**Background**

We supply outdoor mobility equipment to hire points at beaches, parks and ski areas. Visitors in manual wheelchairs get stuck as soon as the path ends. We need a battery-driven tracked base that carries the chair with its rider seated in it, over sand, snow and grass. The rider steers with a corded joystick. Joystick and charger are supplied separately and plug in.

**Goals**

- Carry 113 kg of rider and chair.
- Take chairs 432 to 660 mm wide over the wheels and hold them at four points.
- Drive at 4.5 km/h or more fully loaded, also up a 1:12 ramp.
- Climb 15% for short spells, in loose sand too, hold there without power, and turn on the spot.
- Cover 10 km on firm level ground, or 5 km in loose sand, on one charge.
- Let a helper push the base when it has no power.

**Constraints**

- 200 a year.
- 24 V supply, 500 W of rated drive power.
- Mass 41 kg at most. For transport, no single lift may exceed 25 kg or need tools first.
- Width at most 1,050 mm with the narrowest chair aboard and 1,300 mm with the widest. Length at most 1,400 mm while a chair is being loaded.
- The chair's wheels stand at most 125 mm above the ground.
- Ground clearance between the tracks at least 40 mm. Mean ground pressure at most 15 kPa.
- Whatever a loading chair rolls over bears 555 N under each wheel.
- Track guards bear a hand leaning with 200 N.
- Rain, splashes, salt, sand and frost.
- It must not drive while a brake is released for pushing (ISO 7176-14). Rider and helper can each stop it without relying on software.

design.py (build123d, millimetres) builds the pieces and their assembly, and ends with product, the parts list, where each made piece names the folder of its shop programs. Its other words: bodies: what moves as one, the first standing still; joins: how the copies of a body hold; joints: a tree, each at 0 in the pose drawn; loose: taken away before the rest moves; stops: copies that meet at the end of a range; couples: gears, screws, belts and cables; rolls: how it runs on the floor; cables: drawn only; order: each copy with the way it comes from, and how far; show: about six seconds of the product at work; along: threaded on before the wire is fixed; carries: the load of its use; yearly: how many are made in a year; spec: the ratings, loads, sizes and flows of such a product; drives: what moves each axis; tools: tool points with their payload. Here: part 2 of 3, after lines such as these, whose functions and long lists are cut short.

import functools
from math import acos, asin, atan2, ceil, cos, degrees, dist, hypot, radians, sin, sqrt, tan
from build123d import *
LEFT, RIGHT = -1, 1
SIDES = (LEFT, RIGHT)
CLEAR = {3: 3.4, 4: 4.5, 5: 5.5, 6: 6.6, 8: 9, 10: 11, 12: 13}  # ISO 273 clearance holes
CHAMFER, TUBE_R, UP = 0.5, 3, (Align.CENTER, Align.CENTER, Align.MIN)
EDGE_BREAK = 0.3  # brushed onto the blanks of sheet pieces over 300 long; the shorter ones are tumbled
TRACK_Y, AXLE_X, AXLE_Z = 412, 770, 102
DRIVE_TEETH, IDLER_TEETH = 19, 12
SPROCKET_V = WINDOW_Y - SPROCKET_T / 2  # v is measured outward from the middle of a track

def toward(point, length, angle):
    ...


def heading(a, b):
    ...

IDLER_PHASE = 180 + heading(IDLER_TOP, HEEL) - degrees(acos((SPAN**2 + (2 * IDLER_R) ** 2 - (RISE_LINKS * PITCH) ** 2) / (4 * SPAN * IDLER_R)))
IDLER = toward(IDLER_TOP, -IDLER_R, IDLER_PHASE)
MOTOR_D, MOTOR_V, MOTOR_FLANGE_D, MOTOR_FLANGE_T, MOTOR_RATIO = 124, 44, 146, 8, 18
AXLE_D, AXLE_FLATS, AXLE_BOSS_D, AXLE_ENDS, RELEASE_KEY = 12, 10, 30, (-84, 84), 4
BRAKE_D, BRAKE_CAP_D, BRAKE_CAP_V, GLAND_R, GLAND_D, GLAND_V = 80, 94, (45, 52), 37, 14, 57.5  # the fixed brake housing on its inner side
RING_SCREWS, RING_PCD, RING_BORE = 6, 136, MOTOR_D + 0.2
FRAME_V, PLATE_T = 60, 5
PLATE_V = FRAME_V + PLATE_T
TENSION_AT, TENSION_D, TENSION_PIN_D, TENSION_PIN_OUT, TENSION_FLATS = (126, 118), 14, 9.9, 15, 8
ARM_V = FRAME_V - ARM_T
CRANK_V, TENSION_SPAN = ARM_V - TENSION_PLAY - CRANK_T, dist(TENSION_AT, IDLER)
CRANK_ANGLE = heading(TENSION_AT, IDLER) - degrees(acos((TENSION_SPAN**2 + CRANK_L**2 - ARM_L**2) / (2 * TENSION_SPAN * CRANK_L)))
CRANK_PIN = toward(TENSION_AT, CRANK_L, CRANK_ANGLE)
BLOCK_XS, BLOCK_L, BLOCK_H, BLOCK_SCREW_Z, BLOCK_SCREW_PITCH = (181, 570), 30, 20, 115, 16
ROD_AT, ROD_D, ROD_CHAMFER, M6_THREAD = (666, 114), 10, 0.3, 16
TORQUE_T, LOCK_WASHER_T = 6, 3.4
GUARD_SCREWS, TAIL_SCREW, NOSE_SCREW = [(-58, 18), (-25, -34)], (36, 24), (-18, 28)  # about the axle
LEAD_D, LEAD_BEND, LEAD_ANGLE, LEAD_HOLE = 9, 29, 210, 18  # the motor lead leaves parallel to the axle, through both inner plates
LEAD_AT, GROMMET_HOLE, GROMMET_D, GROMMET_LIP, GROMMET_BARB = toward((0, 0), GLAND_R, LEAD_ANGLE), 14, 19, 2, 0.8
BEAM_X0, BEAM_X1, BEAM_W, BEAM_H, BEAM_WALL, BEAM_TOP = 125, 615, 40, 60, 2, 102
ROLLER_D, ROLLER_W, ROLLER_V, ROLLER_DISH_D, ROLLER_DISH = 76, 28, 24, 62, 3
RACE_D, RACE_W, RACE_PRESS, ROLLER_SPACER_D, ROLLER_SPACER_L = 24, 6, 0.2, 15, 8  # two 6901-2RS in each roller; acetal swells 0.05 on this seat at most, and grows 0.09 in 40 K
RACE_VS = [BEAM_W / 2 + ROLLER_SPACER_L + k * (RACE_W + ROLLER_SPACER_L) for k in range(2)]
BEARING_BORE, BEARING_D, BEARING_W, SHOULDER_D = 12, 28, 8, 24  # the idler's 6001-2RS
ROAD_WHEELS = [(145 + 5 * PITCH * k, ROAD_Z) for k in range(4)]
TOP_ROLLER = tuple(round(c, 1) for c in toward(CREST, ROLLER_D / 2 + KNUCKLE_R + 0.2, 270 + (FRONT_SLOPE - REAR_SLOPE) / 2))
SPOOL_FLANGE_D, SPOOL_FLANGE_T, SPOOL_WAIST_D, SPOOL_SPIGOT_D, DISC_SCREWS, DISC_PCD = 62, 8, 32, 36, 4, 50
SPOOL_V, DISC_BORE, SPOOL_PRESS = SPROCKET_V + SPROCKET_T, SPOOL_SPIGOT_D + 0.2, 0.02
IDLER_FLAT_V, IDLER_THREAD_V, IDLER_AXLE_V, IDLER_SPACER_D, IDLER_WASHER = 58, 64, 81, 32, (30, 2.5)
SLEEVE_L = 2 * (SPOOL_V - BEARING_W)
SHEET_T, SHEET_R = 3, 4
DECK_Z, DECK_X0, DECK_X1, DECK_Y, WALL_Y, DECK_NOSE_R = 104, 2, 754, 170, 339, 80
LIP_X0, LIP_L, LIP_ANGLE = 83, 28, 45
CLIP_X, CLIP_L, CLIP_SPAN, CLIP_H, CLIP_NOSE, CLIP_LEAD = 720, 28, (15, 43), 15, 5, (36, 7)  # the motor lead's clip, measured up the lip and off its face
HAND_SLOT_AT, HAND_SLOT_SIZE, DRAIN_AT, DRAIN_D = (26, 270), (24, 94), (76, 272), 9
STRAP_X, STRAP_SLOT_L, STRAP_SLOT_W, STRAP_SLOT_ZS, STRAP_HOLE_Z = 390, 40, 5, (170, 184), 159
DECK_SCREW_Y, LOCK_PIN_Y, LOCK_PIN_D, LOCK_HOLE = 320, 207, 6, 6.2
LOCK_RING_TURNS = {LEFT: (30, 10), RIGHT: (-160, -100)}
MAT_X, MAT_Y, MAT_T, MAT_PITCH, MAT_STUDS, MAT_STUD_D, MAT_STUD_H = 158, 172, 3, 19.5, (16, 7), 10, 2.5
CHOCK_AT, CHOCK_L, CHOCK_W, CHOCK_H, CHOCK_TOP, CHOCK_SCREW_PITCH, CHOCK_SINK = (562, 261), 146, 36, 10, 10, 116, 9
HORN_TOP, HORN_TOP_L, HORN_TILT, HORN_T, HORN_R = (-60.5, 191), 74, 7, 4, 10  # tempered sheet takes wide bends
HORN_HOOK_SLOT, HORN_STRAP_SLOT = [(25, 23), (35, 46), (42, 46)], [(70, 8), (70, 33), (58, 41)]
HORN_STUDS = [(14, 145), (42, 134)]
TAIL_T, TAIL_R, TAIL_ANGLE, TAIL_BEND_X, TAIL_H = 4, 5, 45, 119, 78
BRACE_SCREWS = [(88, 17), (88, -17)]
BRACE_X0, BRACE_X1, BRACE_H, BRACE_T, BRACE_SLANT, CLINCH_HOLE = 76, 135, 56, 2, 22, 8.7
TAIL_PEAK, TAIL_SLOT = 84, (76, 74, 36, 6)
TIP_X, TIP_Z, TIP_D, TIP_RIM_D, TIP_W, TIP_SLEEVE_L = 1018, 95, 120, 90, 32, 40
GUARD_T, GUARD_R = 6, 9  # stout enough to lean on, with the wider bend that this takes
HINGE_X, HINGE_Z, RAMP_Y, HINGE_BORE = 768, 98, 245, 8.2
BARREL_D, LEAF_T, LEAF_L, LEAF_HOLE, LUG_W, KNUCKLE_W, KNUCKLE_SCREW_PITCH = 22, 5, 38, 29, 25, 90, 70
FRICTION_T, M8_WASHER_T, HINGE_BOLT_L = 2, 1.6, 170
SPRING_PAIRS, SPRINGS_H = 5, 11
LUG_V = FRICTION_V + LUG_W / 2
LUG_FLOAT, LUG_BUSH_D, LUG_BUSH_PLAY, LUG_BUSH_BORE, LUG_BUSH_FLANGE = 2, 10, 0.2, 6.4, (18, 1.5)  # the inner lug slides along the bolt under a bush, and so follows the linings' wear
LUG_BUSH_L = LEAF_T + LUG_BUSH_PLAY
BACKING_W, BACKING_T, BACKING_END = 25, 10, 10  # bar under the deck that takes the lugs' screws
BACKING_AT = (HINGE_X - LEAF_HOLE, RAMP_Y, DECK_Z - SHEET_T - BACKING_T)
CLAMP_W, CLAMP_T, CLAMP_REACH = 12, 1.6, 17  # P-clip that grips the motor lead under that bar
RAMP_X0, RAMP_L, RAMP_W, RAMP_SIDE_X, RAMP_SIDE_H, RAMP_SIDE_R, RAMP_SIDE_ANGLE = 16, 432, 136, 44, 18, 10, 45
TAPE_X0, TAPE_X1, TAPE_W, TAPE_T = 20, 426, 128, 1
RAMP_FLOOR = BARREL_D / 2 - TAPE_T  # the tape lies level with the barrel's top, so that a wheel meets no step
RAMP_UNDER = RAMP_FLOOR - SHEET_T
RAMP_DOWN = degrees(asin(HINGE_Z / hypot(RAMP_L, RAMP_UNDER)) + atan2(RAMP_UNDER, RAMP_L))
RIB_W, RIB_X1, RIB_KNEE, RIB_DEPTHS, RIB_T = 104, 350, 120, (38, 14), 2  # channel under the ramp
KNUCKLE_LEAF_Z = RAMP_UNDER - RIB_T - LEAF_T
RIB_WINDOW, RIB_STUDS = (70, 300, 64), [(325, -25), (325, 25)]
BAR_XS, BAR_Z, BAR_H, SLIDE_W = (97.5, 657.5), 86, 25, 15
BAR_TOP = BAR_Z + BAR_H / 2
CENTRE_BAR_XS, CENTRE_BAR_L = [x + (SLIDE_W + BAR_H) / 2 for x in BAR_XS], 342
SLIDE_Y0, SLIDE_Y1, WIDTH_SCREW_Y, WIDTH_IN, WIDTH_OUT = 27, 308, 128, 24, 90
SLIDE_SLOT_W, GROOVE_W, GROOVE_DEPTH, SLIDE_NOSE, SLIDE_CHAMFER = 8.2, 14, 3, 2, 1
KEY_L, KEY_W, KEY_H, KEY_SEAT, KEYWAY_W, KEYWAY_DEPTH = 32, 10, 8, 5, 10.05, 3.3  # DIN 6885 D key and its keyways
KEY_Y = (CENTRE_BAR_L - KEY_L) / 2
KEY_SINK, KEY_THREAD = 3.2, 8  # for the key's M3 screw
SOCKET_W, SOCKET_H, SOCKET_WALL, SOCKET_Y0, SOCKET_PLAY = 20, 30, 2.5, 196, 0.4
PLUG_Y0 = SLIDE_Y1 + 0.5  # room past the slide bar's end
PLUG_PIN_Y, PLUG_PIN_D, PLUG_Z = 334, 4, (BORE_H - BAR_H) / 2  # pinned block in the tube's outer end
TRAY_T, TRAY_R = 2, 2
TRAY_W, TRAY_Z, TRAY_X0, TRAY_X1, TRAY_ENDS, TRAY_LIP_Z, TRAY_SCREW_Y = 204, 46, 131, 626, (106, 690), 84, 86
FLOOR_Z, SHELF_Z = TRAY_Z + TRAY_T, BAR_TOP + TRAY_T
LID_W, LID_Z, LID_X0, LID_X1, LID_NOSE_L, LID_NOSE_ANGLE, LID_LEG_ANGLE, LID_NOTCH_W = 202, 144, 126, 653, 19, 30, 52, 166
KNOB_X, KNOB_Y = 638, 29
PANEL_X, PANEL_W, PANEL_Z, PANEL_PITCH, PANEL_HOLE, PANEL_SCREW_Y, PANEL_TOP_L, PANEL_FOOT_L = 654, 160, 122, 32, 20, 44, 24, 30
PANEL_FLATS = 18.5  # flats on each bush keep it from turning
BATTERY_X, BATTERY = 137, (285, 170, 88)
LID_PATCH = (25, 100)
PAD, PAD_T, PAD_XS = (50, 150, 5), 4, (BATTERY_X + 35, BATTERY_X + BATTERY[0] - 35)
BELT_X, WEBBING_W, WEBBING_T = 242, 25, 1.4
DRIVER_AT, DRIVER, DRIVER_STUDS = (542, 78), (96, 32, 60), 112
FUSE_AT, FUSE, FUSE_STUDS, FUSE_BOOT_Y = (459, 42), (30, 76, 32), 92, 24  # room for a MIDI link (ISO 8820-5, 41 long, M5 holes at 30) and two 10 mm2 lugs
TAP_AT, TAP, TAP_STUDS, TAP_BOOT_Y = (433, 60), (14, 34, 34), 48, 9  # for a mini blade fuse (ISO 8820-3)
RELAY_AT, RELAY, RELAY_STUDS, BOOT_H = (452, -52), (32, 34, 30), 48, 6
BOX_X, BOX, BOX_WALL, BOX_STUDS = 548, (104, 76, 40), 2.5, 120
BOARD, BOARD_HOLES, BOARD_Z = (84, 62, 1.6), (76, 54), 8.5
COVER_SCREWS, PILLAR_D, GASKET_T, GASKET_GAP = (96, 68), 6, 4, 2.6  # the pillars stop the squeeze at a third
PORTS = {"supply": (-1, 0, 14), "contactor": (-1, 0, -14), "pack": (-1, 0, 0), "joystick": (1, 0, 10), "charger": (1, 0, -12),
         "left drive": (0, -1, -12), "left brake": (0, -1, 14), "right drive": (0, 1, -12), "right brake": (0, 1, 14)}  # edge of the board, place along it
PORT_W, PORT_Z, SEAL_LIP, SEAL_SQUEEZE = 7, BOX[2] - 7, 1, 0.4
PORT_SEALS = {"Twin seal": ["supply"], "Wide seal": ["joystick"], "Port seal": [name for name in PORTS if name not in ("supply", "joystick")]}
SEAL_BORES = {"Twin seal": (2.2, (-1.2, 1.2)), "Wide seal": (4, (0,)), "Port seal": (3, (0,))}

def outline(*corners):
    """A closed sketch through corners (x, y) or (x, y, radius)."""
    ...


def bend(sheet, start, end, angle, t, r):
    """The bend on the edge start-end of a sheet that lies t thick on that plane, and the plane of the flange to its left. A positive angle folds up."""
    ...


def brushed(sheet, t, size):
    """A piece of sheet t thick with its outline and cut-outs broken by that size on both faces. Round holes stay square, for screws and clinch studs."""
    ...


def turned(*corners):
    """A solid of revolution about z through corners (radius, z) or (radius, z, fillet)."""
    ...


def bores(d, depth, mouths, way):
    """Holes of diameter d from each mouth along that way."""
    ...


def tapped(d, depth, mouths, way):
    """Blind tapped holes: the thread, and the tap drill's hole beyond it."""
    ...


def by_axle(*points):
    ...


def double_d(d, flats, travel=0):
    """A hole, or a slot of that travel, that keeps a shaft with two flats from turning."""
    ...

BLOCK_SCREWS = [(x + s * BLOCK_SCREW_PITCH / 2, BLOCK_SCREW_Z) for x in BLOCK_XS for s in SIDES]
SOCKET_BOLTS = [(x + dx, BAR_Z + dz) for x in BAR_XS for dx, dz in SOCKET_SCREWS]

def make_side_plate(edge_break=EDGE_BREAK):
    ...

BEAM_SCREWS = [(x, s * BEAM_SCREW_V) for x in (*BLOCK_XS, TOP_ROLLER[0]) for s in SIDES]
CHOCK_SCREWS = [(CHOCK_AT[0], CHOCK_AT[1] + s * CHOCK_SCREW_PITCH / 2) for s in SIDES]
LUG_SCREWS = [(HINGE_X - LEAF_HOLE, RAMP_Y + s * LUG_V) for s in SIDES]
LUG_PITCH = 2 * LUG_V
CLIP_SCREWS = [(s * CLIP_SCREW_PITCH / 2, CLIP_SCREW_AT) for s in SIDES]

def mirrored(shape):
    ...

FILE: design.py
def make_hinge_backing():
    with BuildPart() as bar:
        Box(BACKING_W, LUG_PITCH + 2 * BACKING_END, BACKING_T, align=UP)
        with GridLocations(0, LUG_PITCH, 1, 2):
            Hole(6 / 2)
        Hole(5 / 2)
    return bar.part


KNUCKLE_SCREWS = [(LEAF_HOLE, s * KNUCKLE_SCREW_PITCH / 2) for s in SIDES]


def make_ramp(edge_break=EDGE_BREAK):
    floor, edge = Plane.XY.offset(RAMP_UNDER), RAMP_W / 2
    length, high = RAMP_L - 6 - RAMP_SIDE_X, RAMP_SIDE_H
    with BuildPart() as ramp:
        with BuildSketch(floor):
            add(outline((RAMP_X0, -edge, 4), (RAMP_L, -edge, 4), (RAMP_L, edge, 4), (RAMP_X0, edge, 4)))
            for d, places in ((5, KNUCKLE_SCREWS), (4, RIB_STUDS)):
                with Locations(places):
                    Circle(d / 2, mode=Mode.SUBTRACT)  # for self-clinching studs, under the grip tape
        extrude(amount=SHEET_T)
        corner, side = bend(floor, (RAMP_SIDE_X, edge), (RAMP_SIDE_X + length, edge), RAMP_SIDE_ANGLE, SHEET_T, SHEET_R)
        add(corner)
        with BuildSketch(side):
            add(outline((0, 0), (length, 0), (length, 3, 2), (length - 60, high, 80), (0, high, RAMP_SIDE_R)))
        extrude(amount=SHEET_T)
        split(bisect_by=Plane.XZ, keep=Keep.BOTTOM)
        mirror(about=Plane.XZ)
    return brushed(ramp.part, SHEET_T, edge_break)


def make_ramp_rib(edge_break=EDGE_BREAK):
    """It takes the wheel's load past the ends of the ramp's sides to the hinge."""
    web, bent = Plane.XY.offset(RAMP_UNDER - RIB_T), 2 * RIB_T
    edge, length, (start, end, width) = RIB_W / 2 - bent, RIB_X1 - RAMP_X0, RIB_WINDOW
    deep, shallow = (depth - bent for depth in RIB_DEPTHS)
    with BuildPart() as rib:
        with BuildSketch(web):
            add(outline((RAMP_X0, -edge), (RIB_X1, -edge), (RIB_X1, edge), (RAMP_X0, edge)))
            with Locations(((start + end) / 2, 0)):
                SlotOverall(end - start, width, mode=Mode.SUBTRACT)
            for d, places in ((5, KNUCKLE_SCREWS), (4, RIB_STUDS)):
                with Locations(places):
                    Circle(CLEAR[d] / 2, mode=Mode.SUBTRACT)
        extrude(amount=RIB_T)
        corner, leg = bend(web, (RAMP_X0, edge), (RIB_X1, edge), -90, RIB_T, RIB_T)
        add(corner)
        with BuildSketch(leg):
            add(outline((0, 0), (length, 0), (length, shallow, 3), (RIB_KNEE - RAMP_X0, deep, 200), (0, deep, 10)))
        extrude(amount=RIB_T)
        split(bisect_by=Plane.XZ, keep=Keep.BOTTOM)
        mirror(about=Plane.XZ)
    return brushed(rib.part, RIB_T, edge_break)


def make_grip_tape():
    with BuildPart() as tape:
        with BuildSketch():
            RectangleRounded(TAPE_X1 - TAPE_X0, TAPE_W, 4)
        extrude(amount=TAPE_T)
    return tape.part


# ---------------------------------------------------------------- centre section

SLOT_YS = (WIDTH_SCREW_Y - WIDTH_OUT, WIDTH_SCREW_Y + WIDTH_IN)
KEYWAY_YS = (KEY_Y - KEY_L / 2 - WIDTH_OUT - 1, KEY_Y + KEY_L / 2 + WIDTH_IN + 1)
SLOT_PLAY = (SLIDE_SLOT_W - 8) / 2


def make_slide_bar():
    """y runs outward from its inner end; the groove faces the front. The key runs in the keyway on its back. Its corners are broken, so that they never touch the socket."""
    with BuildPart() as bar:
        Box(SLIDE_W, SLIDE_Y1 - SLIDE_Y0, BAR_H, align=(Align.CENTER, Align.MIN, Align.CENTER))
        chamfer(bar.faces().sort_by(Axis.Y)[-1].edges().filter_by(Axis.X), SLIDE_NOSE)
        chamfer(bar.faces().filter_by(Axis.X).edges().filter_by(lambda edge: edge.center().Y > 0.1), SLIDE_CHAMFER)
        for width, depth in ((SLIDE_SLOT_W, SLIDE_W), (GROOVE_W, GROOVE_DEPTH)):
            with BuildSketch(Plane.YZ.offset(-SLIDE_W / 2)):
                with Locations((sum(SLOT_YS) / 2 - SLIDE_Y0, 0)):
                    SlotCenterToCenter(SLOT_YS[1] - SLOT_YS[0] - 2 * SLOT_PLAY, width)
            extrude(amount=depth, mode=Mode.SUBTRACT)
        with BuildSketch(Plane.YZ.offset(SLIDE_W / 2)):
            with Locations((sum(KEYWAY_YS) / 2 - SLIDE_Y0, 0)):
                SlotCenterToCenter(KEYWAY_YS[1] - KEYWAY_YS[0], KEYWAY_W)
        extrude(amount=-KEYWAY_DEPTH, mode=Mode.SUBTRACT)
        with Locations((0, LOCK_PIN_Y - SLIDE_Y0)):
            Hole(LOCK_HOLE / 2)
    return bar.part


def make_centre_bar():
    with BuildPart() as bar:
        Box(BAR_H, CENTRE_BAR_L, BAR_H)
        add(bores(8, BAR_H, [(-BAR_H / 2, s * WIDTH_SCREW_Y, 0) for s in SIDES], (1, 0, 0)), mode=Mode.SUBTRACT)
        with BuildSketch(Plane.YZ.offset(-BAR_H / 2)):
            with GridLocations(2 * KEY_Y, 0, 2, 1):
                SlotCenterToCenter(KEY_L, KEY_W)
        extrude(amount=KEY_SEAT, mode=Mode.SUBTRACT)
        add(tapped(3, KEY_THREAD, [(KEY_SEAT - BAR_H / 2, s * KEY_Y, 0) for s in SIDES], (1, 0, 0)), mode=Mode.SUBTRACT)
        add(tapped(6, M6_THREAD, [(0, s * y, BAR_H / 2) for s in SIDES for y in (TRAY_SCREW_Y, PANEL_SCREW_Y)], (0, 0, -1)), mode=Mode.SUBTRACT)
    return bar.part


TRAY_SCREWS = [(x, s * TRAY_SCREW_Y) for x in CENTRE_BAR_XS for s in SIDES]
PANEL_SCREWS = [(CENTRE_BAR_XS[1], s * PANEL_SCREW_Y) for s in SIDES]
TRAY_STUDS = [
    *((DRIVER_AT[0] + end * DRIVER_STUDS / 2, s * DRIVER_AT[1]) for s in SIDES for end in SIDES),
    *((x, y + s * studs / 2) for (x, y), studs in ((FUSE_AT, FUSE_STUDS), (TAP_AT, TAP_STUDS), (RELAY_AT, RELAY_STUDS)) for s in SIDES),
    *((BOX_X + s * BOX_STUDS / 2, -30 * s) for s in SIDES),
]
BELT_SLOT = (WEBBING_W + 6, 4)


def make_tray(edge_break=EDGE_BREAK):
    floor, bent = Plane.XY.offset(TRAY_Z), TRAY_T + TRAY_R
    x0, x1, edge = TRAY_X0 + bent, TRAY_X1 - bent, TRAY_W / 2 - bent
    wall = BAR_TOP - TRAY_R - TRAY_Z - bent
    with BuildPart() as tray:
        with BuildSketch(floor):
            add(outline((x0, -edge), (x1, -edge), (x1, edge), (x0, edge)))
            with Locations([(BELT_X, s * (BATTERY[1] + BELT_SLOT[1]) / 2) for s in SIDES]):
                SlotOverall(*BELT_SLOT, mode=Mode.SUBTRACT)
            with Locations(TRAY_STUDS):
                Circle(4 / 2, mode=Mode.SUBTRACT)  # for M4 self-clinching studs
            with Locations([(TRAY_X1 - 18, 0), (BATTERY_X + BATTERY[0] + 12, 0)]):
                Circle(DRAIN_D / 2, mode=Mode.SUBTRACT)  # drains
        extrude(amount=TRAY_T)
        for start, end, reach, screws in (((x0, -edge), (x0, edge), TRAY_X0 - TRAY_R - TRAY_ENDS[0], TRAY_SCREWS[:2]), ((x1, edge), (x1, -edge), TRAY_ENDS[1] - TRAY_X1 - TRAY_R, TRAY_SCREWS[2:] + PANEL_SCREWS)):
            corner, upright = bend(floor, start, end, 90, TRAY_T, TRAY_R)
            add(corner)
            with BuildSketch(upright):
                Rectangle(2 * edge, wall, align=Align.MIN)
            extrude(amount=TRAY_T)
            corner, flange = bend(upright, (0, wall), (2 * edge, wall), -90, TRAY_T, TRAY_R)
            add(corner)
            with BuildSketch(flange):
                add(outline((0, 0), (2 * edge, 0), (2 * edge, reach, 6), (0, reach, 6)))
            extrude(amount=TRAY_T)
            add(bores(CLEAR[6], TRAY_T, [(x, y, BAR_TOP) for x, y in screws], (0, 0, 1)), mode=Mode.SUBTRACT)
        for start, end in (((x0 + 14, edge), (x1 - 14, edge)), ((x1 - 14, -edge), (x0 + 14, -edge))):
            corner, lip = bend(floor, start, end, 90, TRAY_T, TRAY_R)
            add(corner)
            with BuildSketch(lip):
                length, high = dist(start, end), TRAY_LIP_Z - TRAY_Z - bent
                add(outline((0, 0), (length, 0), (length, high, 20), (0, high, 20)))
            extrude(amount=TRAY_T)
    return brushed(tray.part, TRAY_T, edge_break)


def make_lid(edge_break=EDGE_BREAK):
    top, edge = Plane.XY.offset(LID_Z), LID_W / 2
    with BuildPart() as lid:
        with BuildSketch(top):
            add(outline((LID_X0, -edge), (LID_X1, -edge), (LID_X1, edge), (LID_X0, edge)))
            with Locations([(KNOB_X, s * KNOB_Y) for s in SIDES]):
                Circle(CLEAR[6] / 2, mode=Mode.SUBTRACT)
        extrude(amount=TRAY_T)
        corner, nose = bend(top, (LID_X0, -edge), (LID_X0, edge), -LID_NOSE_ANGLE, TRAY_T, TRAY_R)
        add(corner)
        with BuildSketch(nose):
            add(outline((0, 0), (LID_W, 0), (LID_W - 3, LID_NOSE_L, 3), (3, LID_NOSE_L, 3)))
        extrude(amount=TRAY_T)
        corner, leg = bend(top, (LID_X1, edge), (LID_X1, -edge), -LID_LEG_ANGLE, TRAY_T, TRAY_R)
        add(corner)
        with BuildSketch(leg):
            length, foot = (leg.origin.Z - SHELF_Z) / sin(radians(LID_LEG_ANGLE)), (LID_W - LID_NOTCH_W) / 2
            add(outline((0, 0), (LID_W, 0), (LID_W, length, 3), (LID_W - foot, length, 3), (LID_W - foot, 10, 4), (foot, 10, 4), (foot, length, 3), (0, length, 3)))  # notch for the sockets
        extrude(amount=TRAY_T)
    return brushed(lid.part, TRAY_T, edge_break)


def make_socket_panel():
    """x is 0 on the face that looks to the rear, z at the sockets' axes."""
    face, edge, bent = Plane.YZ.offset(-TRAY_T), PANEL_W / 2, TRAY_T + TRAY_R
    low, high = SHELF_Z + bent - PANEL_Z, LID_Z - bent - PANEL_Z
    with BuildPart() as panel:
        with BuildSketch(face):
            add(outline((-edge, low), (edge, low), (edge, high), (-edge, high)))
            with GridLocations(PANEL_PITCH, 0, 5, 1):
                add(double_d(PANEL_HOLE, PANEL_FLATS), mode=Mode.SUBTRACT)
        extrude(amount=TRAY_T)
        for start, end, angle, length in (((-edge, high), (edge, high), -90, PANEL_TOP_L), ((edge, low), (-edge, low), 90, PANEL_FOOT_L)):
            corner, flange = bend(face, start, end, angle, TRAY_T, TRAY_R)
            add(corner)
            with BuildSketch(flange):
                add(outline((0, 0), (PANEL_W, 0), (PANEL_W, length, 4), (0, length, 4)))
            extrude(amount=TRAY_T)
        add(bores(CLINCH_HOLE, TRAY_T, [(KNOB_X - PANEL_X, s * KNOB_Y, LID_Z - PANEL_Z) for s in SIDES], (0, 0, -1)), mode=Mode.SUBTRACT)  # for M6 self-clinching nuts
        add(bores(CLEAR[6], TRAY_T, [(x - PANEL_X, y, SHELF_Z - PANEL_Z) for x, y in PANEL_SCREWS], (0, 0, 1)), mode=Mode.SUBTRACT)
    return panel.part


def make_battery_pad():
    with BuildPart() as pad:
        with BuildSketch():
            RectangleRounded(*PAD)
        extrude(amount=PAD_T)
    return pad.part


def port_at(name, beyond=0):
    """Where a plug of the control board lies, from the board's middle; beyond: how far outside its edge."""
    ex, ey, along = PORTS[name]
    return (ex * (BOARD[0] / 2 + beyond), along) if ex else (along, ey * (BOARD[1] / 2 + beyond))


def port_plane(name):
    """The middle of the box's wall at a cable's port: z points out of the box, x upward."""
    ex, ey, along = PORTS[name]
    at = (ex * (BOX[0] - BOX_WALL) / 2, along) if ex else (along, ey * (BOX[1] - BOX_WALL) / 2)
    return Plane((*at, PORT_Z), x_dir=(0, 0, 1), z_dir=(ex, ey, 0))


def port_slot(width):
    """A U round a cable, open at the box's rim."""
    with BuildSketch() as sketch:
        Circle(width / 2)
        Rectangle(BOX[2] - PORT_Z, width, align=(Align.MIN, Align.CENTER))
    return sketch.sketch


def make_control_box():
    length, width, height = BOX
    with BuildPart() as box:
        with BuildSketch():
            RectangleRounded(length, width, 4)
        extrude(amount=height)
        with BuildSketch(Plane.XY.offset(BOX_WALL)):
            RectangleRounded(length - 2 * BOX_WALL, width - 2 * BOX_WALL, 2)
            with GridLocations(*COVER_SCREWS, 2, 2):
                Circle(PILLAR_D, mode=Mode.SUBTRACT)
        extrude(amount=height, mode=Mode.SUBTRACT)
        for grid, d, top in ((BOARD_HOLES, 7, BOARD_Z), (COVER_SCREWS, PILLAR_D, height + GASKET_GAP)):
            with BuildSketch():
                with GridLocations(*grid, 2, 2):
                    Circle(d / 2)
            extrude(amount=top)
        with BuildSketch():
            with Locations([(s * (length / 2 + 7), -30 * s) for s in SIDES]):
                RectangleRounded(16, 12, 0.9)
            with Locations([(s * BOX_STUDS / 2, -30 * s) for s in SIDES]):
                Circle(CLEAR[4] / 2, mode=Mode.SUBTRACT)
        extrude(amount=3)
        for grid, z, depth in ((BOARD_HOLES, BOARD_Z, 7), (COVER_SCREWS, height + GASKET_GAP, 9)):
            with Locations((0, 0, z)):
                with GridLocations(*grid, 2, 2):
                    Hole(2.3 / 2, depth)  # pilots for ST2.9 screws
        for name in PORTS:
            with BuildSketch(port_plane(name)):
                add(port_slot(PORT_W))
            extrude(amount=BOX_WALL, both=True, mode=Mode.SUBTRACT)
    return box.part


def make_control_gasket():
    """Closed-cell foam at its free thickness. It covers the whole box and passes inside the screws."""
    length, width, _ = BOX
    x, y = (pitch / 2 - PILLAR_D / 2 - 0.3 for pitch in COVER_SCREWS)
    quarter = [(length / 2, y), (x, y, PILLAR_D / 2), (x, width / 2)]
    half = quarter + [(-c[0], *c[1:]) for c in reversed(quarter)]
    with BuildPart() as gasket:
        with BuildSketch():
            add(outline(*half, *((-c[0], -c[1], *c[2:]) for c in half)))
        extrude(amount=GASKET_T)
    return gasket.part


def make_control_cover():
    with BuildPart() as cover:
        with BuildSketch():
            RectangleRounded(BOX[0] + 2, BOX[1] + 2, 5)
            with GridLocations(*COVER_SCREWS, 2, 2):
                Circle(3.2 / 2, mode=Mode.SUBTRACT)
        extrude(amount=TRAY_T)
    return cover.part


def make_control_board():
    with BuildPart() as board:
        with BuildSketch():
            Rectangle(*BOARD[:2])
            with GridLocations(*BOARD_HOLES, 2, 2):
                Circle(3.2 / 2, mode=Mode.SUBTRACT)
        extrude(amount=BOARD[2])
    return board.part


# ---------------------------------------------------------------- bought parts

KEY = {3: 2.5, 4: 3, 5: 4, 6: 5, 8: 6, 10: 8}
HEX = {4: (7, 3.2), 5: (8, 4.7), 6: (10, 5.2), 8: (13, 6.8), 10: (16, 8.4), 12: (18, 10.8)}  # across flats, height of a nut


def ring(bore, d, height):
    with BuildPart() as part:
        Cylinder(d / 2, height, align=UP)
        Hole(bore / 2)
    return part.part


def shank(d, length):
    return [(0, -length), (d / 2 - 0.1 * d, -length), (d / 2, 0.1 * d - length), (d / 2, 0)]


def socket_screw(profile, top, key):
    with BuildPart() as screw:
        add(turned(*profile))
        with BuildSketch(Plane.XY.offset(top)):
            RegularPolygon(key / 2, 6, major_radius=False)
        extrude(amount=-0.55 * key, mode=Mode.SUBTRACT)
    return screw.part


@functools.cache
def button_screw(d, length):
    """ISO 7380"""
    r, h = {5: 4.75, 6: 5.25, 8: 7, 10: 8.75}[d], 0.55 * d
    return socket_screw([*shank(d, length), (r, 0), (r, 0.15 * h), (0.74 * r, 0.8 * h, 0.6 * d), (0.44 * r, h), (0, h)], h, KEY[d] - 1)


@functools.cache
def cap_screw(d, length):
    """ISO 4762"""
    r = {3: 2.75, 6: 5, 8: 6.5}[d]
    return socket_screw([*shank(d, length), (r, 0), (r, 0.9 * d), (r - 0.1 * d, d), (0, d)], d, KEY[d])


def sunk_screw(d, length):
    """ISO 10642"""
    return socket_screw([*shank(d, length)[:3], (d / 2, -0.62 * d), (1.12 * d, 0), (0, 0)], 0, KEY[d] - 0.5)


def tapping_screw(d, length):
    """ISO 7049"""
    r, h = {2.9: (2.75, 2.4), 3.5: (3.3, 2.9)}[d]
    with BuildPart() as screw:
        add(turned((0, -length), (0.1 * d, -length), (d / 2, 0.8 * d - length), (d / 2, 0), (r, 0), (r, 0.58 * h), (0.66 * r, h), (0, h)))
        with BuildSketch(Plane.XY.offset(h)):
            Rectangle(r, 0.6)
            Rectangle(0.6, r)
        extrude(amount=-h / 2, mode=Mode.SUBTRACT)
    return screw.part


def hexagon(flats, height):
    with BuildPart() as part:
        with BuildSketch():
            RegularPolygon(flats / 2, 6, major_radius=False)
        extrude(amount=height)
        edge = 0.062 * flats
        add(turned((0, 0), (flats / 2 - 0.01, 0), (0.6 * flats, edge), (0.6 * flats, height - edge), (flats / 2 - 0.01, height), (0, height)), mode=Mode.INTERSECT)
    return part.part


def hex_bolt(d, length):
    """ISO 4014 and 4017"""
    with BuildPart() as bolt:
        add([hexagon(HEX[d][0], {6: 4, 8: 5.3, 10: 6.4}[d]), turned(*shank(d, length), (0, 0))])
    return bolt.part


@functools.cache
def nut(d, collar=0):
    """ISO 4032, or ISO 10511 with the collar for its nylon ring."""
    flats, height = HEX[d]
    with BuildPart() as part:
        add(hexagon(flats, height))
        if collar:
            add(turned((0, height), (0.47 * flats, height), (0.4 * flats, height + collar), (0, height + collar)))
        Hole(d / 2)
    return part.part


def make_width_key():
    """DIN 6885 D"""
    with BuildPart() as key:
        with BuildSketch():
            Rectangle(KEY_L, KEY_W)
        extrude(amount=KEY_H)
        with Locations((0, 0, KEY_H)):
            CounterBoreHole(CLEAR[3] / 2, 3, KEY_SINK)
    return key.part


def make_hinge_springs():
    """Five nested pairs of disc springs DIN 2093 20 x 8.2 x 1 in series: 12.75 free, 10 flat, and 2080 N at their fitted height."""
    pitch = SPRINGS_H / SPRING_PAIRS
    pair = [(10, 0), (10, 2), (5.1, pitch), (4.1, pitch), (4.1, pitch - 2), (9, 0)]
    with BuildPart() as stack:
        for k in range(SPRING_PAIRS):
            add(turned(*((r, k * pitch + (pitch - z if k % 2 else z)) for r, z in pair)))
    return stack.part


def make_lead_grommet():
    """Its flange lies toward +z, and its barb behind the plate."""
    bore, groove, lip, side = LEAD_D / 2, GROMMET_HOLE / 2, GROMMET_D / 2, PLATE_T / 2
    return turned((groove, side), (lip, side), (lip, side + GROMMET_LIP, 1.5), (bore, side + GROMMET_LIP, 1.5), (bore, -side - GROMMET_LIP, 1),
                  (groove - GROMMET_BARB, -side - GROMMET_LIP), (groove + GROMMET_BARB, -side), (groove, -side))


def port_seal(name):
    """A slit rubber grommet that slides down its port with the cable in it."""
    d, places = SEAL_BORES[name]
    with BuildPart() as seal:
        extrude(port_slot(PORT_W + 2 * SEAL_SQUEEZE), amount=BOX_WALL / 2, both=True)
        for s in SIDES:
            with BuildSketch(Plane.XY.offset(s * BOX_WALL / 2)):
                add(port_slot(PORT_W + 3 * SEAL_LIP))
            extrude(amount=s * SEAL_LIP)
        with Locations([(0, y) for y in places]):
            Hole(d / 2)
    return seal.part


def make_lid_patch():
    with BuildPart() as patch:
        Box(*LID_PATCH, PAD_T, align=UP)
    return patch.part


def dome_nut():
    """DIN 1587 M10"""
    with BuildPart() as part:
        add([hexagon(16, 8), turned((0, 8), (7.6, 8), (7.6, 20, 7.5), (0, 20))])
        Cylinder(5, 12, align=UP, mode=Mode.SUBTRACT)
    return part.part


def clinch_stud(d, length):
    return turned((0, 0), (d / 2, 0), (d / 2, length - 0.6), (d / 2 - 0.6, length), (0, length))


def make_clinch_nut():
    return turned((3, -0.9), (4.35, -0.9), (4.35, 0), (5.5, 0), (5.5, 4), (3, 4))

def make_motor_stator():
    """Axle, stator pack, brake and the carrier with its three stepped planets; z points outward. A hexagon key in the axle's outer end winds the brake off for pushing,
    which opens the release switch. The cores run inside the brake housing to the gland on its cap, so the lead passes nothing that turns."""
    shoulder, brake, cap, (cap_in, cap_out) = FRAME_V - TORQUE_T, BRAKE_D / 2, BRAKE_CAP_D / 2, BRAKE_CAP_V
    with BuildPart() as stator:
        Cylinder(AXLE_D / 2, AXLE_ENDS[1] - AXLE_ENDS[0])
        chamfer(stator.edges().filter_by(GeomType.CIRCLE), 1)
        Box(2 * AXLE_D, AXLE_FLATS, 4 * AXLE_ENDS[1], mode=Mode.INTERSECT)
        add(turned((0, -shoulder), (AXLE_BOSS_D / 2, -shoulder), (AXLE_BOSS_D / 2, -cap_out), (cap, -cap_out, 2), (cap, -cap_in), (brake, -cap_in), (brake, -24), (16, -24), (16, -20), (48, -20), (48, 4),
                   (8.5, 4), (8.5, 31), (38, 31), (38, 35), (8.5, 35), (8.5, MOTOR_V + 0.5), (11, MOTOR_V + 0.5), (11, shoulder), (0, shoulder)))
        add(bores(GLAND_D, GLAND_V - cap_out, [(GLAND_R, 0, -cap_out)], (0, 0, -1)))
        for d, z0, z1 in ((45, 12, 19), (9, 19, 31)):
            with BuildSketch(Plane.XY.offset(z0)):
                with PolarLocations(33, 3):
                    Circle(d / 2)
            extrude(amount=z1 - z0)
        with BuildSketch(Plane.XY.offset(AXLE_ENDS[1])):
            RegularPolygon(RELEASE_KEY / 2, 6, major_radius=False)
        extrude(amount=-RELEASE_KEY, mode=Mode.SUBTRACT)
    return stator.part


def make_motor_rotor():
    """The bell with its magnets and the sun gear."""
    return turned((8.55, 5), (48.6, 5), (48.6, -20), (56, -20), (56, 9), (10, 9), (10, 20), (8.55, 20))


def make_motor_shell():
    """Drum, flanges, ring gear and the covers that hold the two bearings: a 6003 on the axle outside, a 6816 on the brake housing inside."""
    r, flange, brake = MOTOR_D / 2, SPROCKET_V - MOTOR_FLANGE_T, BRAKE_D / 2 + 0.05
    half = [(r, flange), (MOTOR_FLANGE_D / 2, flange), (MOTOR_FLANGE_D / 2, SPROCKET_V), (r, SPROCKET_V), (r, SPOOL_V + 5, 4)]
    with BuildPart() as shell:
        add(turned(*half, (22, MOTOR_V), (8.55, MOTOR_V), (8.55, 38), (57, 38), (57, 29), (38, 29), (38, 21), (57, 21),
                   (57, -34), (brake, -34), (brake, -MOTOR_V), (52, -MOTOR_V), *((c[0], -c[1], *c[2:]) for c in reversed(half))))
        with PolarLocations(RING_PCD / 2, RING_SCREWS):
            Hole(5 / 2)
    return shell.part


def make_tip_tyre():
    return turned((TIP_RIM_D / 2, -TIP_W / 2), (TIP_D / 2, -TIP_W / 2, 14), (TIP_D / 2, TIP_W / 2, 14), (TIP_RIM_D / 2, TIP_W / 2))


def make_tip_hub():
    rim = TIP_RIM_D / 2
    half = [(rim, TIP_W / 2), (rim - 4, TIP_W / 2), (rim - 6, 3, 3), (20, 3, 3), (18, TIP_SLEEVE_L / 2 - 2), (8.05, TIP_SLEEVE_L / 2 - 2)]
    return turned(*half, *((c[0], -c[1], *c[2:]) for c in reversed(half)))


def make_tip_sleeve():
    v = TIP_SLEEVE_L / 2
    return turned((5.05, -v), (11, -v), (11, 1.6 - v), (8, 1.6 - v), (8, v - 1.6), (11, v - 1.6), (11, v), (5.05, v))


def make_lock_pin():
    """Detent pin with its pull ring; z is 0 under its collar."""
    grip = SHEET_T + SOCKET_H
    with BuildPart() as pin:
        add(turned((0, -grip - 8), (2, -grip - 8), (LOCK_PIN_D / 2, -grip - 6), (LOCK_PIN_D / 2, 0), (8, 0), (8, 1.5), (4, 1.5), (4, 9, 1), (0, 9)))
        with Locations((LOCK_PIN_D / 2 - 0.7, 0, -grip - 0.9)):
            Sphere(1.2)  # the sprung ball
        with Locations(Pos(0, 0, 6) * Rot(35, 0, 0) * Pos(0, 14)):
            Torus(14, 1.1)
    return pin.part


def make_knob():
    with BuildPart() as knob:
        add(turned(*shank(6, 10), (9, 0), (9, 2), (12.5, 3), (12.5, 11, 2), (7.5, 11), (6.5, 10), (4, 10), (4, 11, 0.5), (0, 11)))
        with PolarLocations(15, 6):
            Cylinder(4, 12, align=UP, mode=Mode.SUBTRACT)
    return knob.part


def make_lead_clamp():
    """DIN 3016 P-clip; z is 0 on the face that it is screwed to, and its screw passes along the z axis."""
    outer = LEAD_D / 2 + CLAMP_T
    with BuildPart() as clamp:
        with BuildSketch(Plane.XZ):
            add(outline((-CLAMP_REACH, 0), (CLAMP_W / 2, 0), (CLAMP_W / 2, -CLAMP_T), (-CLAMP_REACH, -CLAMP_T)))
            with Locations((-CLAMP_REACH, -outer)):
                Circle(outer)
                Circle(LEAD_D / 2, mode=Mode.SUBTRACT)
        extrude(amount=CLAMP_W / 2, both=True)
        Hole(CLEAR[5] / 2)
    return clamp.part


def dowel(d, length):
    return turned((0, 0), (0.4 * d, 0), (d / 2, 0.1 * d), (d / 2, length - 0.1 * d), (0.4 * d, length), (0, length))


def make_battery():
    with BuildPart() as battery:
        Box(*BATTERY, align=(Align.MIN, Align.CENTER, Align.MIN))
        fillet(battery.edges(), 4)
        with Locations((BATTERY[0], 0, 66)):
            Box(16, 60, 14)  # keyed plug: plus, minus, charge lead and thermistor
    return battery.part


def footed(size, studs, along_x):
    """A cased unit with a foot for an M4 stud at each end."""
    with BuildPart() as unit:
        Box(*size, align=UP)
        fillet(unit.edges().filter_by(Axis.Z), 3)
        with BuildSketch():
            SlotCenterToCenter(studs, 12, rotation=0 if along_x else 90)
            with Locations([(s * studs / 2, 0) if along_x else (0, s * studs / 2) for s in SIDES]):
                Circle(CLEAR[4] / 2, mode=Mode.SUBTRACT)
        extrude(amount=3)
    return unit.part


def make_motor_driver():
    return footed(DRIVER, DRIVER_STUDS, True)


def sealed(size, studs, outlets):
    """A unit whose terminals lie under a gasketed cover; its cables leave through rubber boots."""
    with BuildPart() as part:
        add(footed(size, studs, False))
        with BuildSketch(Plane.XY.offset(size[2])):
            RectangleRounded(size[0] + 2, size[1] + 2, 4)
        extrude(amount=-10)
        with Locations([(x, y, size[2]) for x, y in outlets]):
            Cone(6, 4.5, BOOT_H, align=UP)
    return part.part


def make_fuse_holder():
    return sealed(FUSE, FUSE_STUDS, [(0, y) for y in (-FUSE_BOOT_Y, 0, FUSE_BOOT_Y)])


def make_tap_fuse_holder():
    return sealed(TAP, TAP_STUDS, [(0, s * TAP_BOOT_Y) for s in SIDES])


def make_contactor():
    return sealed(RELAY, RELAY_STUDS, [(-8, 9), (8, 9), (-8, -9), (8, -9)])


def panel_part(*front):
    """An M20 x 1 bush with two flats through the panel, with what stands in front of it."""
    with BuildPart() as part:
        add(turned((0, -20), (8, -20), (8, -10), (10, -10), (10, 0), (12.5, 0), (12.5, 2), *front))
        with GridLocations(0, PANEL_FLATS + 2, 1, 2):
            Box(PANEL_HOLE, 2, 10, align=(Align.CENTER, Align.CENTER, Align.MAX), mode=Mode.SUBTRACT)
    return part.part


def make_motor_socket():
    return panel_part((8, 2), (8, 7), (8.4, 7), (8, 10), (8, 12), (0, 12))


def make_capped_socket():
    return panel_part((11.5, 2), (11.5, 10, 1.5), (0, 10))


def make_stop_switch():
    return panel_part((7, 2), (7, 14), (12.5, 14), (12.5, 22, 5), (0, 22))


def make_panel_nut():
    with BuildPart() as part:
        add(hexagon(24, 4))
        Hole(10)
    return part.part


PLUG_L, PLUG_BOOT_L, PLUG_ANGLE = 40, 16, 45


def make_motor_plug():
    """An angled push-pull plug. Its sleeve stands clear of the lid and of the other sockets, and pulling it opens the latch. Its boot points down, behind the cross member."""
    with BuildPart() as plug:
        add(turned((8.05, 2), (9.5, 2), (9.5, 14), (11, 15), (11, 32), (8, 33), (8, PLUG_L + 7.5, 7), (0, PLUG_L + 7.5), (0, 12), (8.05, 12), (8.05, 10), (8.5, 10), (8.5, 6.9), (8.05, 6.9)))
        add(bores(LEAD_D + 4, PLUG_BOOT_L, [(0, 0, PLUG_L)], (0, -sin(radians(PLUG_ANGLE)), cos(radians(PLUG_ANGLE)))))
    return plug.part


def band(path, width, thick=WEBBING_T, radius=3):
    """Webbing that follows corners (u, v) or (u, v, radius) in the XY plane, as wide as that along z."""
    with BuildLine() as line:
        FilletPolyline([c[:2] for c in path], radius=[c[2] if len(c) > 2 else radius for c in path[1:-1]])
    with BuildPart() as part:
        for edge in line.edges():
            with BuildSketch(Plane(edge @ 0, x_dir=(0, 0, 1), z_dir=edge % 0)):
                Rectangle(width, thick)
            sweep(path=edge)
    return part.part


def eye(centre, size, angle=0):
    """Webbing looped tight round a bar of that size."""
    with BuildPart() as loop:
        with BuildSketch():
            with Locations(centre):
                RectangleRounded(size[0] + 2 * WEBBING_T, size[1] + 2 * WEBBING_T, WEBBING_T, rotation=angle)
                Rectangle(*size, rotation=angle, mode=Mode.SUBTRACT)
        extrude(amount=WEBBING_W / 2 - 0.2, both=True)
    return loop.part


def make_battery_belt():
    """It lies across the tray: x is the product's y, y its z."""
    top = FLOOR_Z + PAD_T + BATTERY[2]
    return eye((0, (top + TRAY_Z) / 2), (BATTERY[1], top - TRAY_Z))


FRONT_STRAP_Y, BUCKLE_FROM, BUCKLE_ANGLE, FRONT_HOOK_AT, HORN_BAR_W = 304.5, (31, 188), -52, (474, 115.5), 13
HORN_BAR = toward(toward(HORN_TOP, HORN_STRAP_SLOT[0][0] + (STRAP_SLOT_W + HORN_BAR_W) / 2, HORN_TILT), HORN_R + HORN_T / 2, HORN_TILT + 90)
FRONT_STRAP = [toward(HORN_BAR, HORN_BAR_W / 2 + WEBBING_T * 0.6, HORN_TILT), (*BUCKLE_FROM, 20), (*toward(BUCKLE_FROM, 97.5, BUCKLE_ANGLE), 40), (478.2, 111.2, 4), (478.2, 119.7, 4), (468, 119.7), (448, 111.2)]
STRAP_TAIL = [toward(BUCKLE_FROM, 70, BUCKLE_ANGLE), (91, 128, 14), (128, 139, 45), (180, 113.4, 30), (225, 113.4)]
REAR_STRAP_X, TAIL_BAR_H = AXLE_X + TAIL_SLOT[0], TAIL_PEAK - TAIL_SLOT[1] - TAIL_SLOT[3] / 2
REAR_DROP, REAR_DROP_ANGLE, REAR_HOOK_AT = [(0, 187.2), (30, 187.2, 10), (105, 146, 8), (105, 104, 4), (96.6, 104, 4), (96.6, 114), (105, 128)], 8, (100.8, 108.2)
# The rear tie-downs are pulled short, and 460 mm of tail hangs folded from the buckle. Let out, they reach 620 mm; the chair's frame is 420 away
REAR_TAIL = [toward(REAR_DROP[1], 70, heading(*REAR_DROP[1:3])), (114, 160, 6), (114, 40, 2), (119, 40, 2), (119, 150, 2), (124, 150, 2), (124, 40, 2), (129, 40, 2), (129, 140)]
LOOSE_END = [(-332, 188), (-322, 186, 8), (-272, 107, 14), (-216, 107)]
LOOSE_LOOPS, LOOSE_LOOPS_Y = [(76, 28), (112, 11.7, 8), (205, 11.7, 14), (186, 54, 18), (106, 54, 20), (92, 36, 6), (52, 36, 8), (36, 54, 4), (16, 16, 8), (-8, 11.7)], 18
WHEEL_STRAP = [(338.2, 172), (332, 176, 4), (326, 196, 14), (352, 218, 30), (470, 218, 14), (484, 176)]
WHEEL_PAD = [(338, 206.2), (352, 218, 30), (470, 218, 14), (479, 191)]
ACROSS = Plane.YZ.offset(REAR_STRAP_X)
ON_LEFT_RAMP = Pos(HINGE_X, -RAMP_Y, HINGE_Z) * Rot(0, RAMP_DOWN, 0) * Plane.XZ.offset(-LOOSE_LOOPS_Y).location
HANGING = {s: Pos(REAR_STRAP_X, s * (TRACK_Y - PLATE_V)) * Rot(0, 0, s * REAR_DROP_ANGLE) * Plane.XZ.location for s in SIDES}


def make_front_strap():
    with BuildPart() as strap:
        add([band(FRONT_STRAP, WEBBING_W), eye(HORN_BAR, (HORN_BAR_W, HORN_T), HORN_TILT), band(STRAP_TAIL, WEBBING_W - 0.8)])
    return strap.part


def make_right_rear_strap():
    with BuildPart() as strap:
        add([ACROSS * eye((TRACK_Y - PLATE_V - TAIL_T / 2, AXLE_Z + TAIL_PEAK - TAIL_BAR_H / 2), (TAIL_T, TAIL_BAR_H)), HANGING[RIGHT] * band(REAR_DROP, WEBBING_W), HANGING[RIGHT] * band(REAR_TAIL, WEBBING_W - 0.8)])
    return strap.part


def make_left_rear_strap():
    return mirrored(make_right_rear_strap())


def make_loose_strap():
    with BuildPart() as strap:
        add([ACROSS * band(LOOSE_END, WEBBING_W - 0.4), ON_LEFT_RAMP * band(LOOSE_LOOPS, WEBBING_W)])
    return strap.part


def make_buckle():
    """The cam buckle, about the webbing that runs along x."""
    with BuildPart() as buckle:
        with Locations((0, 1.5)):
            Box(36, 12, WEBBING_W + 7)
        fillet(buckle.edges().filter_by(Axis.Z), 4)
        Box(40, WEBBING_T + 0.2, WEBBING_W + 0.4, mode=Mode.SUBTRACT)
        with Locations((-6, 7.5)):
            Box(16, 8, WEBBING_W, mode=Mode.SUBTRACT)
    return buckle.part


def make_snap_hook():
    """Its bar lies along z in the webbing's eye, and it reaches along x."""
    with BuildPart() as hook:
        with BuildLine(Plane.XZ) as path:
            FilletPolyline((0, -21), (66, -12), (66, 14), (0, 21), radius=7.5, close=True)
        with BuildSketch(Plane(path.wire() @ 0, z_dir=path.wire() % 0)):
            Circle(3)
        sweep()
    return hook.part


def make_wheel_strap():
    with BuildPart() as strap:
        add([band(WHEEL_STRAP, WEBBING_W), eye((WALL_Y + SHEET_T / 2, sum(STRAP_SLOT_ZS) / 2), (SHEET_T, STRAP_SLOT_ZS[1] - STRAP_SLOT_ZS[0] - STRAP_SLOT_W)), band(WHEEL_PAD, 48, 9)])
    return strap.part


# ---------------------------------------------------------------- where the copies lie


def facing(x, y, z, way, turn=(1, 0, 0)):
    """A place with its z along that way."""
    return Plane((x, y, z), x_dir=turn if not way[0] else (0, 1, 0), z_dir=way).location


def module_places(s):
    """The copies of one track module; v is measured outward from the middle of its track."""
    hand = "Left" if s == LEFT else "Right"

    def across(point, v, way=None, angle=0):
        way = way or (1 if v >= 0 else -1)
        return facing(point[0], s * (TRACK_Y + v), point[1], (0, s * way, 0), (cos(radians(angle)), 0, sin(radians(angle))))

    def pairs(points, v, angle=0):
        return [across(point, end * v, angle=angle) for point in points for end in SIDES]

    def on_deck(points, z, way=1):
        return [facing(x, s * y, z, (0, 0, way)) for x, y in points]

    def upright(v, x=0, z=0):
        return Pos(x, s * (TRACK_Y + v), z)

    axle, rollers = (AXLE_X, AXLE_Z), [*ROAD_WHEELS, TOP_ROLLER]
    drive_phase, idler_phase = 180 / DRIVE_TEETH - 90, IDLER_PHASE + 180 / IDLER_TEETH
    ramp = Pos(HINGE_X, s * RAMP_Y, HINGE_Z) * Rot(0, RAMP_DOWN, 0)
    hinge, hinge_v, outward = (HINGE_X, HINGE_Z), RAMP_Y - TRACK_Y, Rot(0 if s == RIGHT else 180, 0, 0)
    hinge_end, tip, skin, (floating, fixed) = LUG_V + LUG_W / 2, (TIP_X, TIP_Z), PLATE_V + TAIL_T, LUG_SCREWS
    deck_screws, under, spun = [(x, DECK_SCREW_Y) for x in BAR_XS], DECK_Z - SHEET_T, Rot(0, 0, 0 if s == RIGHT else 180)
    strap, sag = facing(0, s * FRONT_STRAP_Y, 0, (0, -1, 0)), heading(*REAR_DROP[1:3])
    lip = bend(Plane.XY.offset(under), (DECK_X1, DECK_Y), (LIP_X0, DECK_Y), LIP_ANGLE, SHEET_T, SHEET_R)[1]
    root = lip.from_local_coords((DECK_X1 - CLIP_X, 0, SHEET_T))
    clip = facing(root.X, s * root.Y, root.Z, (0, s * lip.z_dir.Y, lip.z_dir.Z), (-s, 0, 0))
    return {
        "Track": [upright(0)],
        "Side plate": [upright(end * (FRAME_V + PLATE_T / 2)) for end in SIDES],
        "Torque plate": [upright(end * (FRAME_V - TORQUE_T / 2), *axle) for end in SIDES],
        "Torque screw": [across(p, -PLATE_V) for p in by_axle(*GUARD_SCREWS)],
        "Lead grommet": [across(*by_axle(LEAD_AT), -FRAME_V - PLATE_T / 2)],
        "Beam": [upright(0, 0, BEAM_TOP)],
        "Cross block": [upright(0, x, BEAM_TOP) for x in BLOCK_XS],
        "Roller post": [upright(0, TOP_ROLLER[0], BEAM_TOP)],
        "Beam screw": [facing(x, s * (TRACK_Y + v), BEAM_TOP - BEAM_WALL, (0, 0, -1)) for x, v in BEAM_SCREWS],
        "Frame screw": pairs([*BLOCK_SCREWS, ROD_AT], PLATE_V),
        "Frame rod": [across(ROD_AT, 0)],
        "Roller axle": [across(p, 0) for p in rollers],
        "Roller spacer": pairs(rollers, BEAM_W / 2) + pairs(rollers, RACE_VS[0] + RACE_W),
        "Roller": pairs(rollers, ROLLER_V),
        "Roller inner ring": pairs(rollers, RACE_VS[0]) + pairs(rollers, RACE_VS[1]),
        "Bearing inner ring": pairs([IDLER], SPOOL_V - BEARING_W),
        "Roller washer": pairs(rollers, RACE_VS[1] + RACE_W),
        "Roller screw": pairs(rollers, RACE_VS[1] + RACE_W + 1.2),
        "Idler spool": [across(IDLER, 0, angle=idler_phase)],
        "Idler disc": pairs([IDLER], SPROCKET_V, idler_phase),
        "Disc screw": pairs([toward(IDLER, DISC_PCD / 2, idler_phase + k * 360 / DISC_SCREWS) for k in range(DISC_SCREWS)], SPOOL_V),
        "Idler axle": [across(IDLER, 0)],
        "Idler sleeve": [across(IDLER, -SLEEVE_L / 2, 1)],
        "Idler spacer": pairs([IDLER], SPOOL_V),
        "Idler washer": pairs([IDLER], PLATE_V),
        "Idler nut": pairs([IDLER], PLATE_V + IDLER_WASHER[1]),
        "Tension bar": [across(TENSION_AT, 0, angle=CRANK_ANGLE)],
        "Tension crank": pairs([TENSION_AT], CRANK_V, CRANK_ANGLE),
        "Crank pin": pairs([CRANK_PIN], CRANK_V),
        "Tension arm": pairs([IDLER], ARM_V, heading(IDLER, CRANK_PIN)),
        "Motor stator": [across(axle, 0, angle=LEAD_ANGLE)],
        "Motor rotor": [across(axle, 0)],
        "Motor shell": [across(axle, 0, angle=drive_phase)],
        "Sprocket ring": pairs([axle], SPROCKET_V, drive_phase),
        "Ring screw": pairs([toward(axle, RING_PCD / 2, drive_phase + k * 360 / RING_SCREWS) for k in range(RING_SCREWS)], SPOOL_V),
        "Axle washer": pairs([axle], skin),
        "Axle nut": pairs([axle], skin + LOCK_WASHER_T),
        "Socket tube": [Pos(x, s * SOCKET_Y0, BAR_Z) * spun for x in BAR_XS],
        "Socket plug": [Pos(x, s * PLUG_Y0, BAR_Z + PLUG_Z) * spun for x in BAR_XS],
        "Plug pin": [facing(x - SOCKET_W / 2, s * PLUG_PIN_Y, BAR_Z + PLUG_Z, (1, 0, 0)) for x in BAR_XS],
        "Socket flange": [upright(-PLATE_V - PLATE_T / 2, x, BAR_Z) for x in BAR_XS],
        "Socket screw": [across(p, -PLATE_V - PLATE_T) for p in SOCKET_BOLTS],
        "Socket nut": [across(p, -FRAME_V, 1) for p in SOCKET_BOLTS],
        f"{hand} guard": [upright(PLATE_V + GUARD_T, *axle)],
        f"{hand} outer tail": [upright(skin, *axle)],
        f"{hand} inner tail": [upright(-PLATE_V, *axle)],
        "Tail brace": [upright(0, *axle)],
        "Clinch nut": [across(p, end * (PLATE_V - BRACE_T), -end) for p in by_axle(*BRACE_SCREWS) for end in SIDES],
        "Brace screw": pairs(by_axle(*BRACE_SCREWS), skin),
        "Tail screw": pairs(by_axle(TAIL_SCREW), skin) + [across(*by_axle(NOSE_SCREW), -skin)],
        "Guard screw": [across(p, PLATE_V + GUARD_T) for p in by_axle(*GUARD_SCREWS)],
        "Tip tyre": [across(tip, TAIL_T + TIP_SLEEVE_L / 2)],
        "Tip washer": [across(tip, TAIL_T + TIP_SLEEVE_L)],
        "Tip bolt": [across(tip, TAIL_T + TIP_SLEEVE_L + 2)],
        "Tip nut": [across(tip, -TAIL_T)],
        f"{hand} deck": [Pos(0, s * WALL_Y)],
        f"{hand} horn": [Pos(0, s * WALL_Y)],
        "Horn stud": [across(p, WALL_Y + SHEET_T - TRACK_Y) for p in HORN_STUDS],
        "Horn nut": [across(p, WALL_Y - HORN_T - TRACK_Y) for p in HORN_STUDS],
        "Deck screw": on_deck(deck_screws, DECK_Z),
        "Mat": on_deck([(MAT_X + MAT_STUDS[0] * MAT_PITCH / 2, MAT_Y + MAT_STUDS[1] * MAT_PITCH / 2)], DECK_Z),
        "Chock": on_deck([CHOCK_AT], DECK_Z),
        "Chock screw": on_deck(CHOCK_SCREWS, DECK_Z + CHOCK_H),
        "Chock nut": on_deck(CHOCK_SCREWS, under, -1),
        "Cable clip": [clip],
        "Clip screw": [clip * facing(x, y, -SHEET_T, (0, 0, -1)) for x, y in CLIP_SCREWS],
        "Hinge lug": on_deck([(HINGE_X, fixed[1])], HINGE_Z),
        "Lug screw": on_deck([fixed], DECK_Z + LEAF_T),
        "Floating lug": on_deck([(HINGE_X, floating[1])], HINGE_Z),
        "Lug bush": on_deck([floating], DECK_Z),
        "Bush screw": on_deck([floating], DECK_Z + LUG_BUSH_L + LUG_BUSH_FLANGE[1]),
        "Hinge backing": on_deck([BACKING_AT[:2]], BACKING_AT[2]),
        "Lead clamp": on_deck([BACKING_AT[:2]], BACKING_AT[2]),
        "Clamp screw": on_deck([BACKING_AT[:2]], BACKING_AT[2] - CLAMP_T, -1),
        "Friction washer": [across(hinge, hinge_v + end * KNUCKLE_W / 2, end) for end in SIDES],
        "Hinge bolt": [across(hinge, hinge_v + hinge_end, 1)],
        "Hinge springs": [across(hinge, hinge_v - hinge_end)],
        "Hinge washer": [across(hinge, hinge_v - hinge_end - SPRINGS_H)],
        "Hinge nut": [across(hinge, hinge_v - hinge_end - SPRINGS_H - M8_WASHER_T)],
        "Ramp": [ramp],
        "Ramp rib": [ramp],
        "Ramp knuckle": [ramp * Rot(0, 0, 180)],
        "Ramp stud": [ramp * facing(x, y, RAMP_FLOOR, (0, 0, -1)) for x, y in KNUCKLE_SCREWS],
        "Ramp nut": [ramp * facing(x, y, KNUCKLE_LEAF_Z, (0, 0, -1)) for x, y in KNUCKLE_SCREWS],
        "Rib stud": [ramp * facing(x, y, RAMP_FLOOR, (0, 0, -1)) for x, y in RIB_STUDS],
        "Rib nut": [ramp * facing(x, y, RAMP_UNDER - RIB_T, (0, 0, -1)) for x, y in RIB_STUDS],
        "Grip tape": [ramp * Pos((TAPE_X0 + TAPE_X1) / 2, 0, RAMP_FLOOR)],
        "Slide bar": [Pos(x, s * SLIDE_Y0, BAR_Z) * outward for x in BAR_XS],
        "Lock pin": [Pos(x, s * LOCK_PIN_Y, DECK_Z) * Rot(0, 0, turn) for x, turn in zip(BAR_XS, LOCK_RING_TURNS[s])],
        "Front strap": [strap],
        "Buckle": [strap * Pos(*toward(BUCKLE_FROM, 46, BUCKLE_ANGLE)) * Rot(0, 0, BUCKLE_ANGLE), HANGING[s] * Pos(*toward(REAR_DROP[1], 50, sag)) * Rot(0, 0, sag)],
        "Snap hook": [strap * Pos(*FRONT_HOOK_AT) * Rot(0, 0, -7), HANGING[s] * Pos(*REAR_HOOK_AT) * Rot(0, 0, -90)],
        f"{hand} rear strap": [Pos()],
    }


def panel_place(k, depth=0, way=1):
    return facing(PANEL_X + depth, k * PANEL_PITCH, PANEL_Z, (way, 0, 0))


def grid(size, z):
    return [Pos(BOX_X + a * size[0] / 2, b * size[1] / 2, FLOOR_Z + z) for a in SIDES for b in SIDES]


PLACES = {
    LEFT: module_places(LEFT),
    RIGHT: module_places(RIGHT) | {"Wheel strap": [facing(STRAP_X - 6, 0, 0, (1, 0, 0))]},
    0: {
        "Centre bar": [Pos(x, 0, BAR_Z) for x in CENTRE_BAR_XS],
        "Width screw": [facing(x - SLIDE_W / 2 + GROOVE_DEPTH, s * WIDTH_SCREW_Y, BAR_Z, (-1, 0, 0)) for s in SIDES for x in BAR_XS],
        "Width key": [facing(x + SLIDE_W / 2 + KEY_SEAT, s * KEY_Y, BAR_Z, (-1, 0, 0)) for s in SIDES for x in BAR_XS],
        "Key screw": [facing(x + SLIDE_W / 2 + KEY_SEAT - KEY_H + KEY_SINK, s * KEY_Y, BAR_Z, (-1, 0, 0)) for s in SIDES for x in BAR_XS],
        "Tray": [Pos()],
        "Tray screw": [Pos(x, y, SHELF_Z) for x, y in TRAY_SCREWS] + [Pos(x, y, SHELF_Z + TRAY_T) for x, y in PANEL_SCREWS],
        "Tray stud": [Pos(x, y, TRAY_Z) for x, y in TRAY_STUDS],
        "Tray nut": [Pos(x, y, FLOOR_Z + 3) for x, y in TRAY_STUDS],
        "Lid": [Pos()],
        "Knob": [Pos(KNOB_X, s * KNOB_Y, LID_Z + TRAY_T) for s in SIDES],
        "Socket panel": [Pos(PANEL_X, 0, PANEL_Z)],
        "Clinch nut": [facing(KNOB_X, s * KNOB_Y, LID_Z - TRAY_T, (0, 0, -1)) for s in SIDES],
        "Battery": [Pos(BATTERY_X, 0, FLOOR_Z + PAD_T)],
        "Battery pad": [Pos(x, 0, FLOOR_Z) for x in PAD_XS],
        "Lid patch": [Pos(x, 0, LID_Z - PAD_T) for x in PAD_XS],
        "Battery belt": [facing(BELT_X, 0, 0, (1, 0, 0))],
        "Motor driver": [Pos(DRIVER_AT[0], s * DRIVER_AT[1], FLOOR_Z) for s in SIDES],
        "Fuse holder": [Pos(*FUSE_AT, FLOOR_Z)],
        "Tap fuse holder": [Pos(*TAP_AT, FLOOR_Z)],
        "Contactor": [Pos(*RELAY_AT, FLOOR_Z)],
        "Control box": [Pos(BOX_X, 0, FLOOR_Z)],
        "Control board": [Pos(BOX_X, 0, FLOOR_Z + BOARD_Z)],
        **{seal: [Pos(BOX_X, 0, FLOOR_Z) * port_plane(name).location for name in ports] for seal, ports in PORT_SEALS.items()},
        "Control gasket": [Pos(BOX_X, 0, FLOOR_Z + BOX[2] + GASKET_GAP - GASKET_T)],
        "Control cover": [Pos(BOX_X, 0, FLOOR_Z + BOX[2] + GASKET_GAP)],
        "Board screw": grid(BOARD_HOLES, BOARD_Z + BOARD[2]),
        "Cover screw": grid(COVER_SCREWS, BOX[2] + GASKET_GAP + TRAY_T),
        "Motor socket": [panel_place(2 * s) for s in SIDES],
        "Motor plug": [panel_place(2 * s) for s in SIDES],
        "Charge socket": [panel_place(-1)],
        "Stop switch": [panel_place(0)],
        "Joystick socket": [panel_place(1)],
        "Panel nut": [panel_place(k, -TRAY_T, -1) for k in range(-2, 3)],
        "Loose strap": [Pos()],
    },
}
for side in SIDES:
    PLACES[side] |= {"Bearing outer ring": PLACES[side]["Bearing inner ring"], "Roller outer ring": PLACES[side]["Roller inner ring"],
                     "Tip hub": PLACES[side]["Tip tyre"], "Tip sleeve": PLACES[side]["Tip tyre"]}


def copies(name, piece):
    return [place * piece for section in PLACES.values() for place in section.get(name, [])]


def names(side, *pieces):
    """The copies of those pieces in the left module, the right one or (0) the centre section."""
    found = []
    for name in pieces:
        sections = list(PLACES)
        before = sum(len(PLACES[other].get(name, [])) for other in sections[: sections.index(side)])
        found += [f"{name}-{before + k + 1}" for k in range(len(PLACES[side].get(name, [])))]
    return found


if __name__ == "__main__":
    assembly = Compound(children=[
        *copies("Side plate", make_side_plate()),  # Side plate
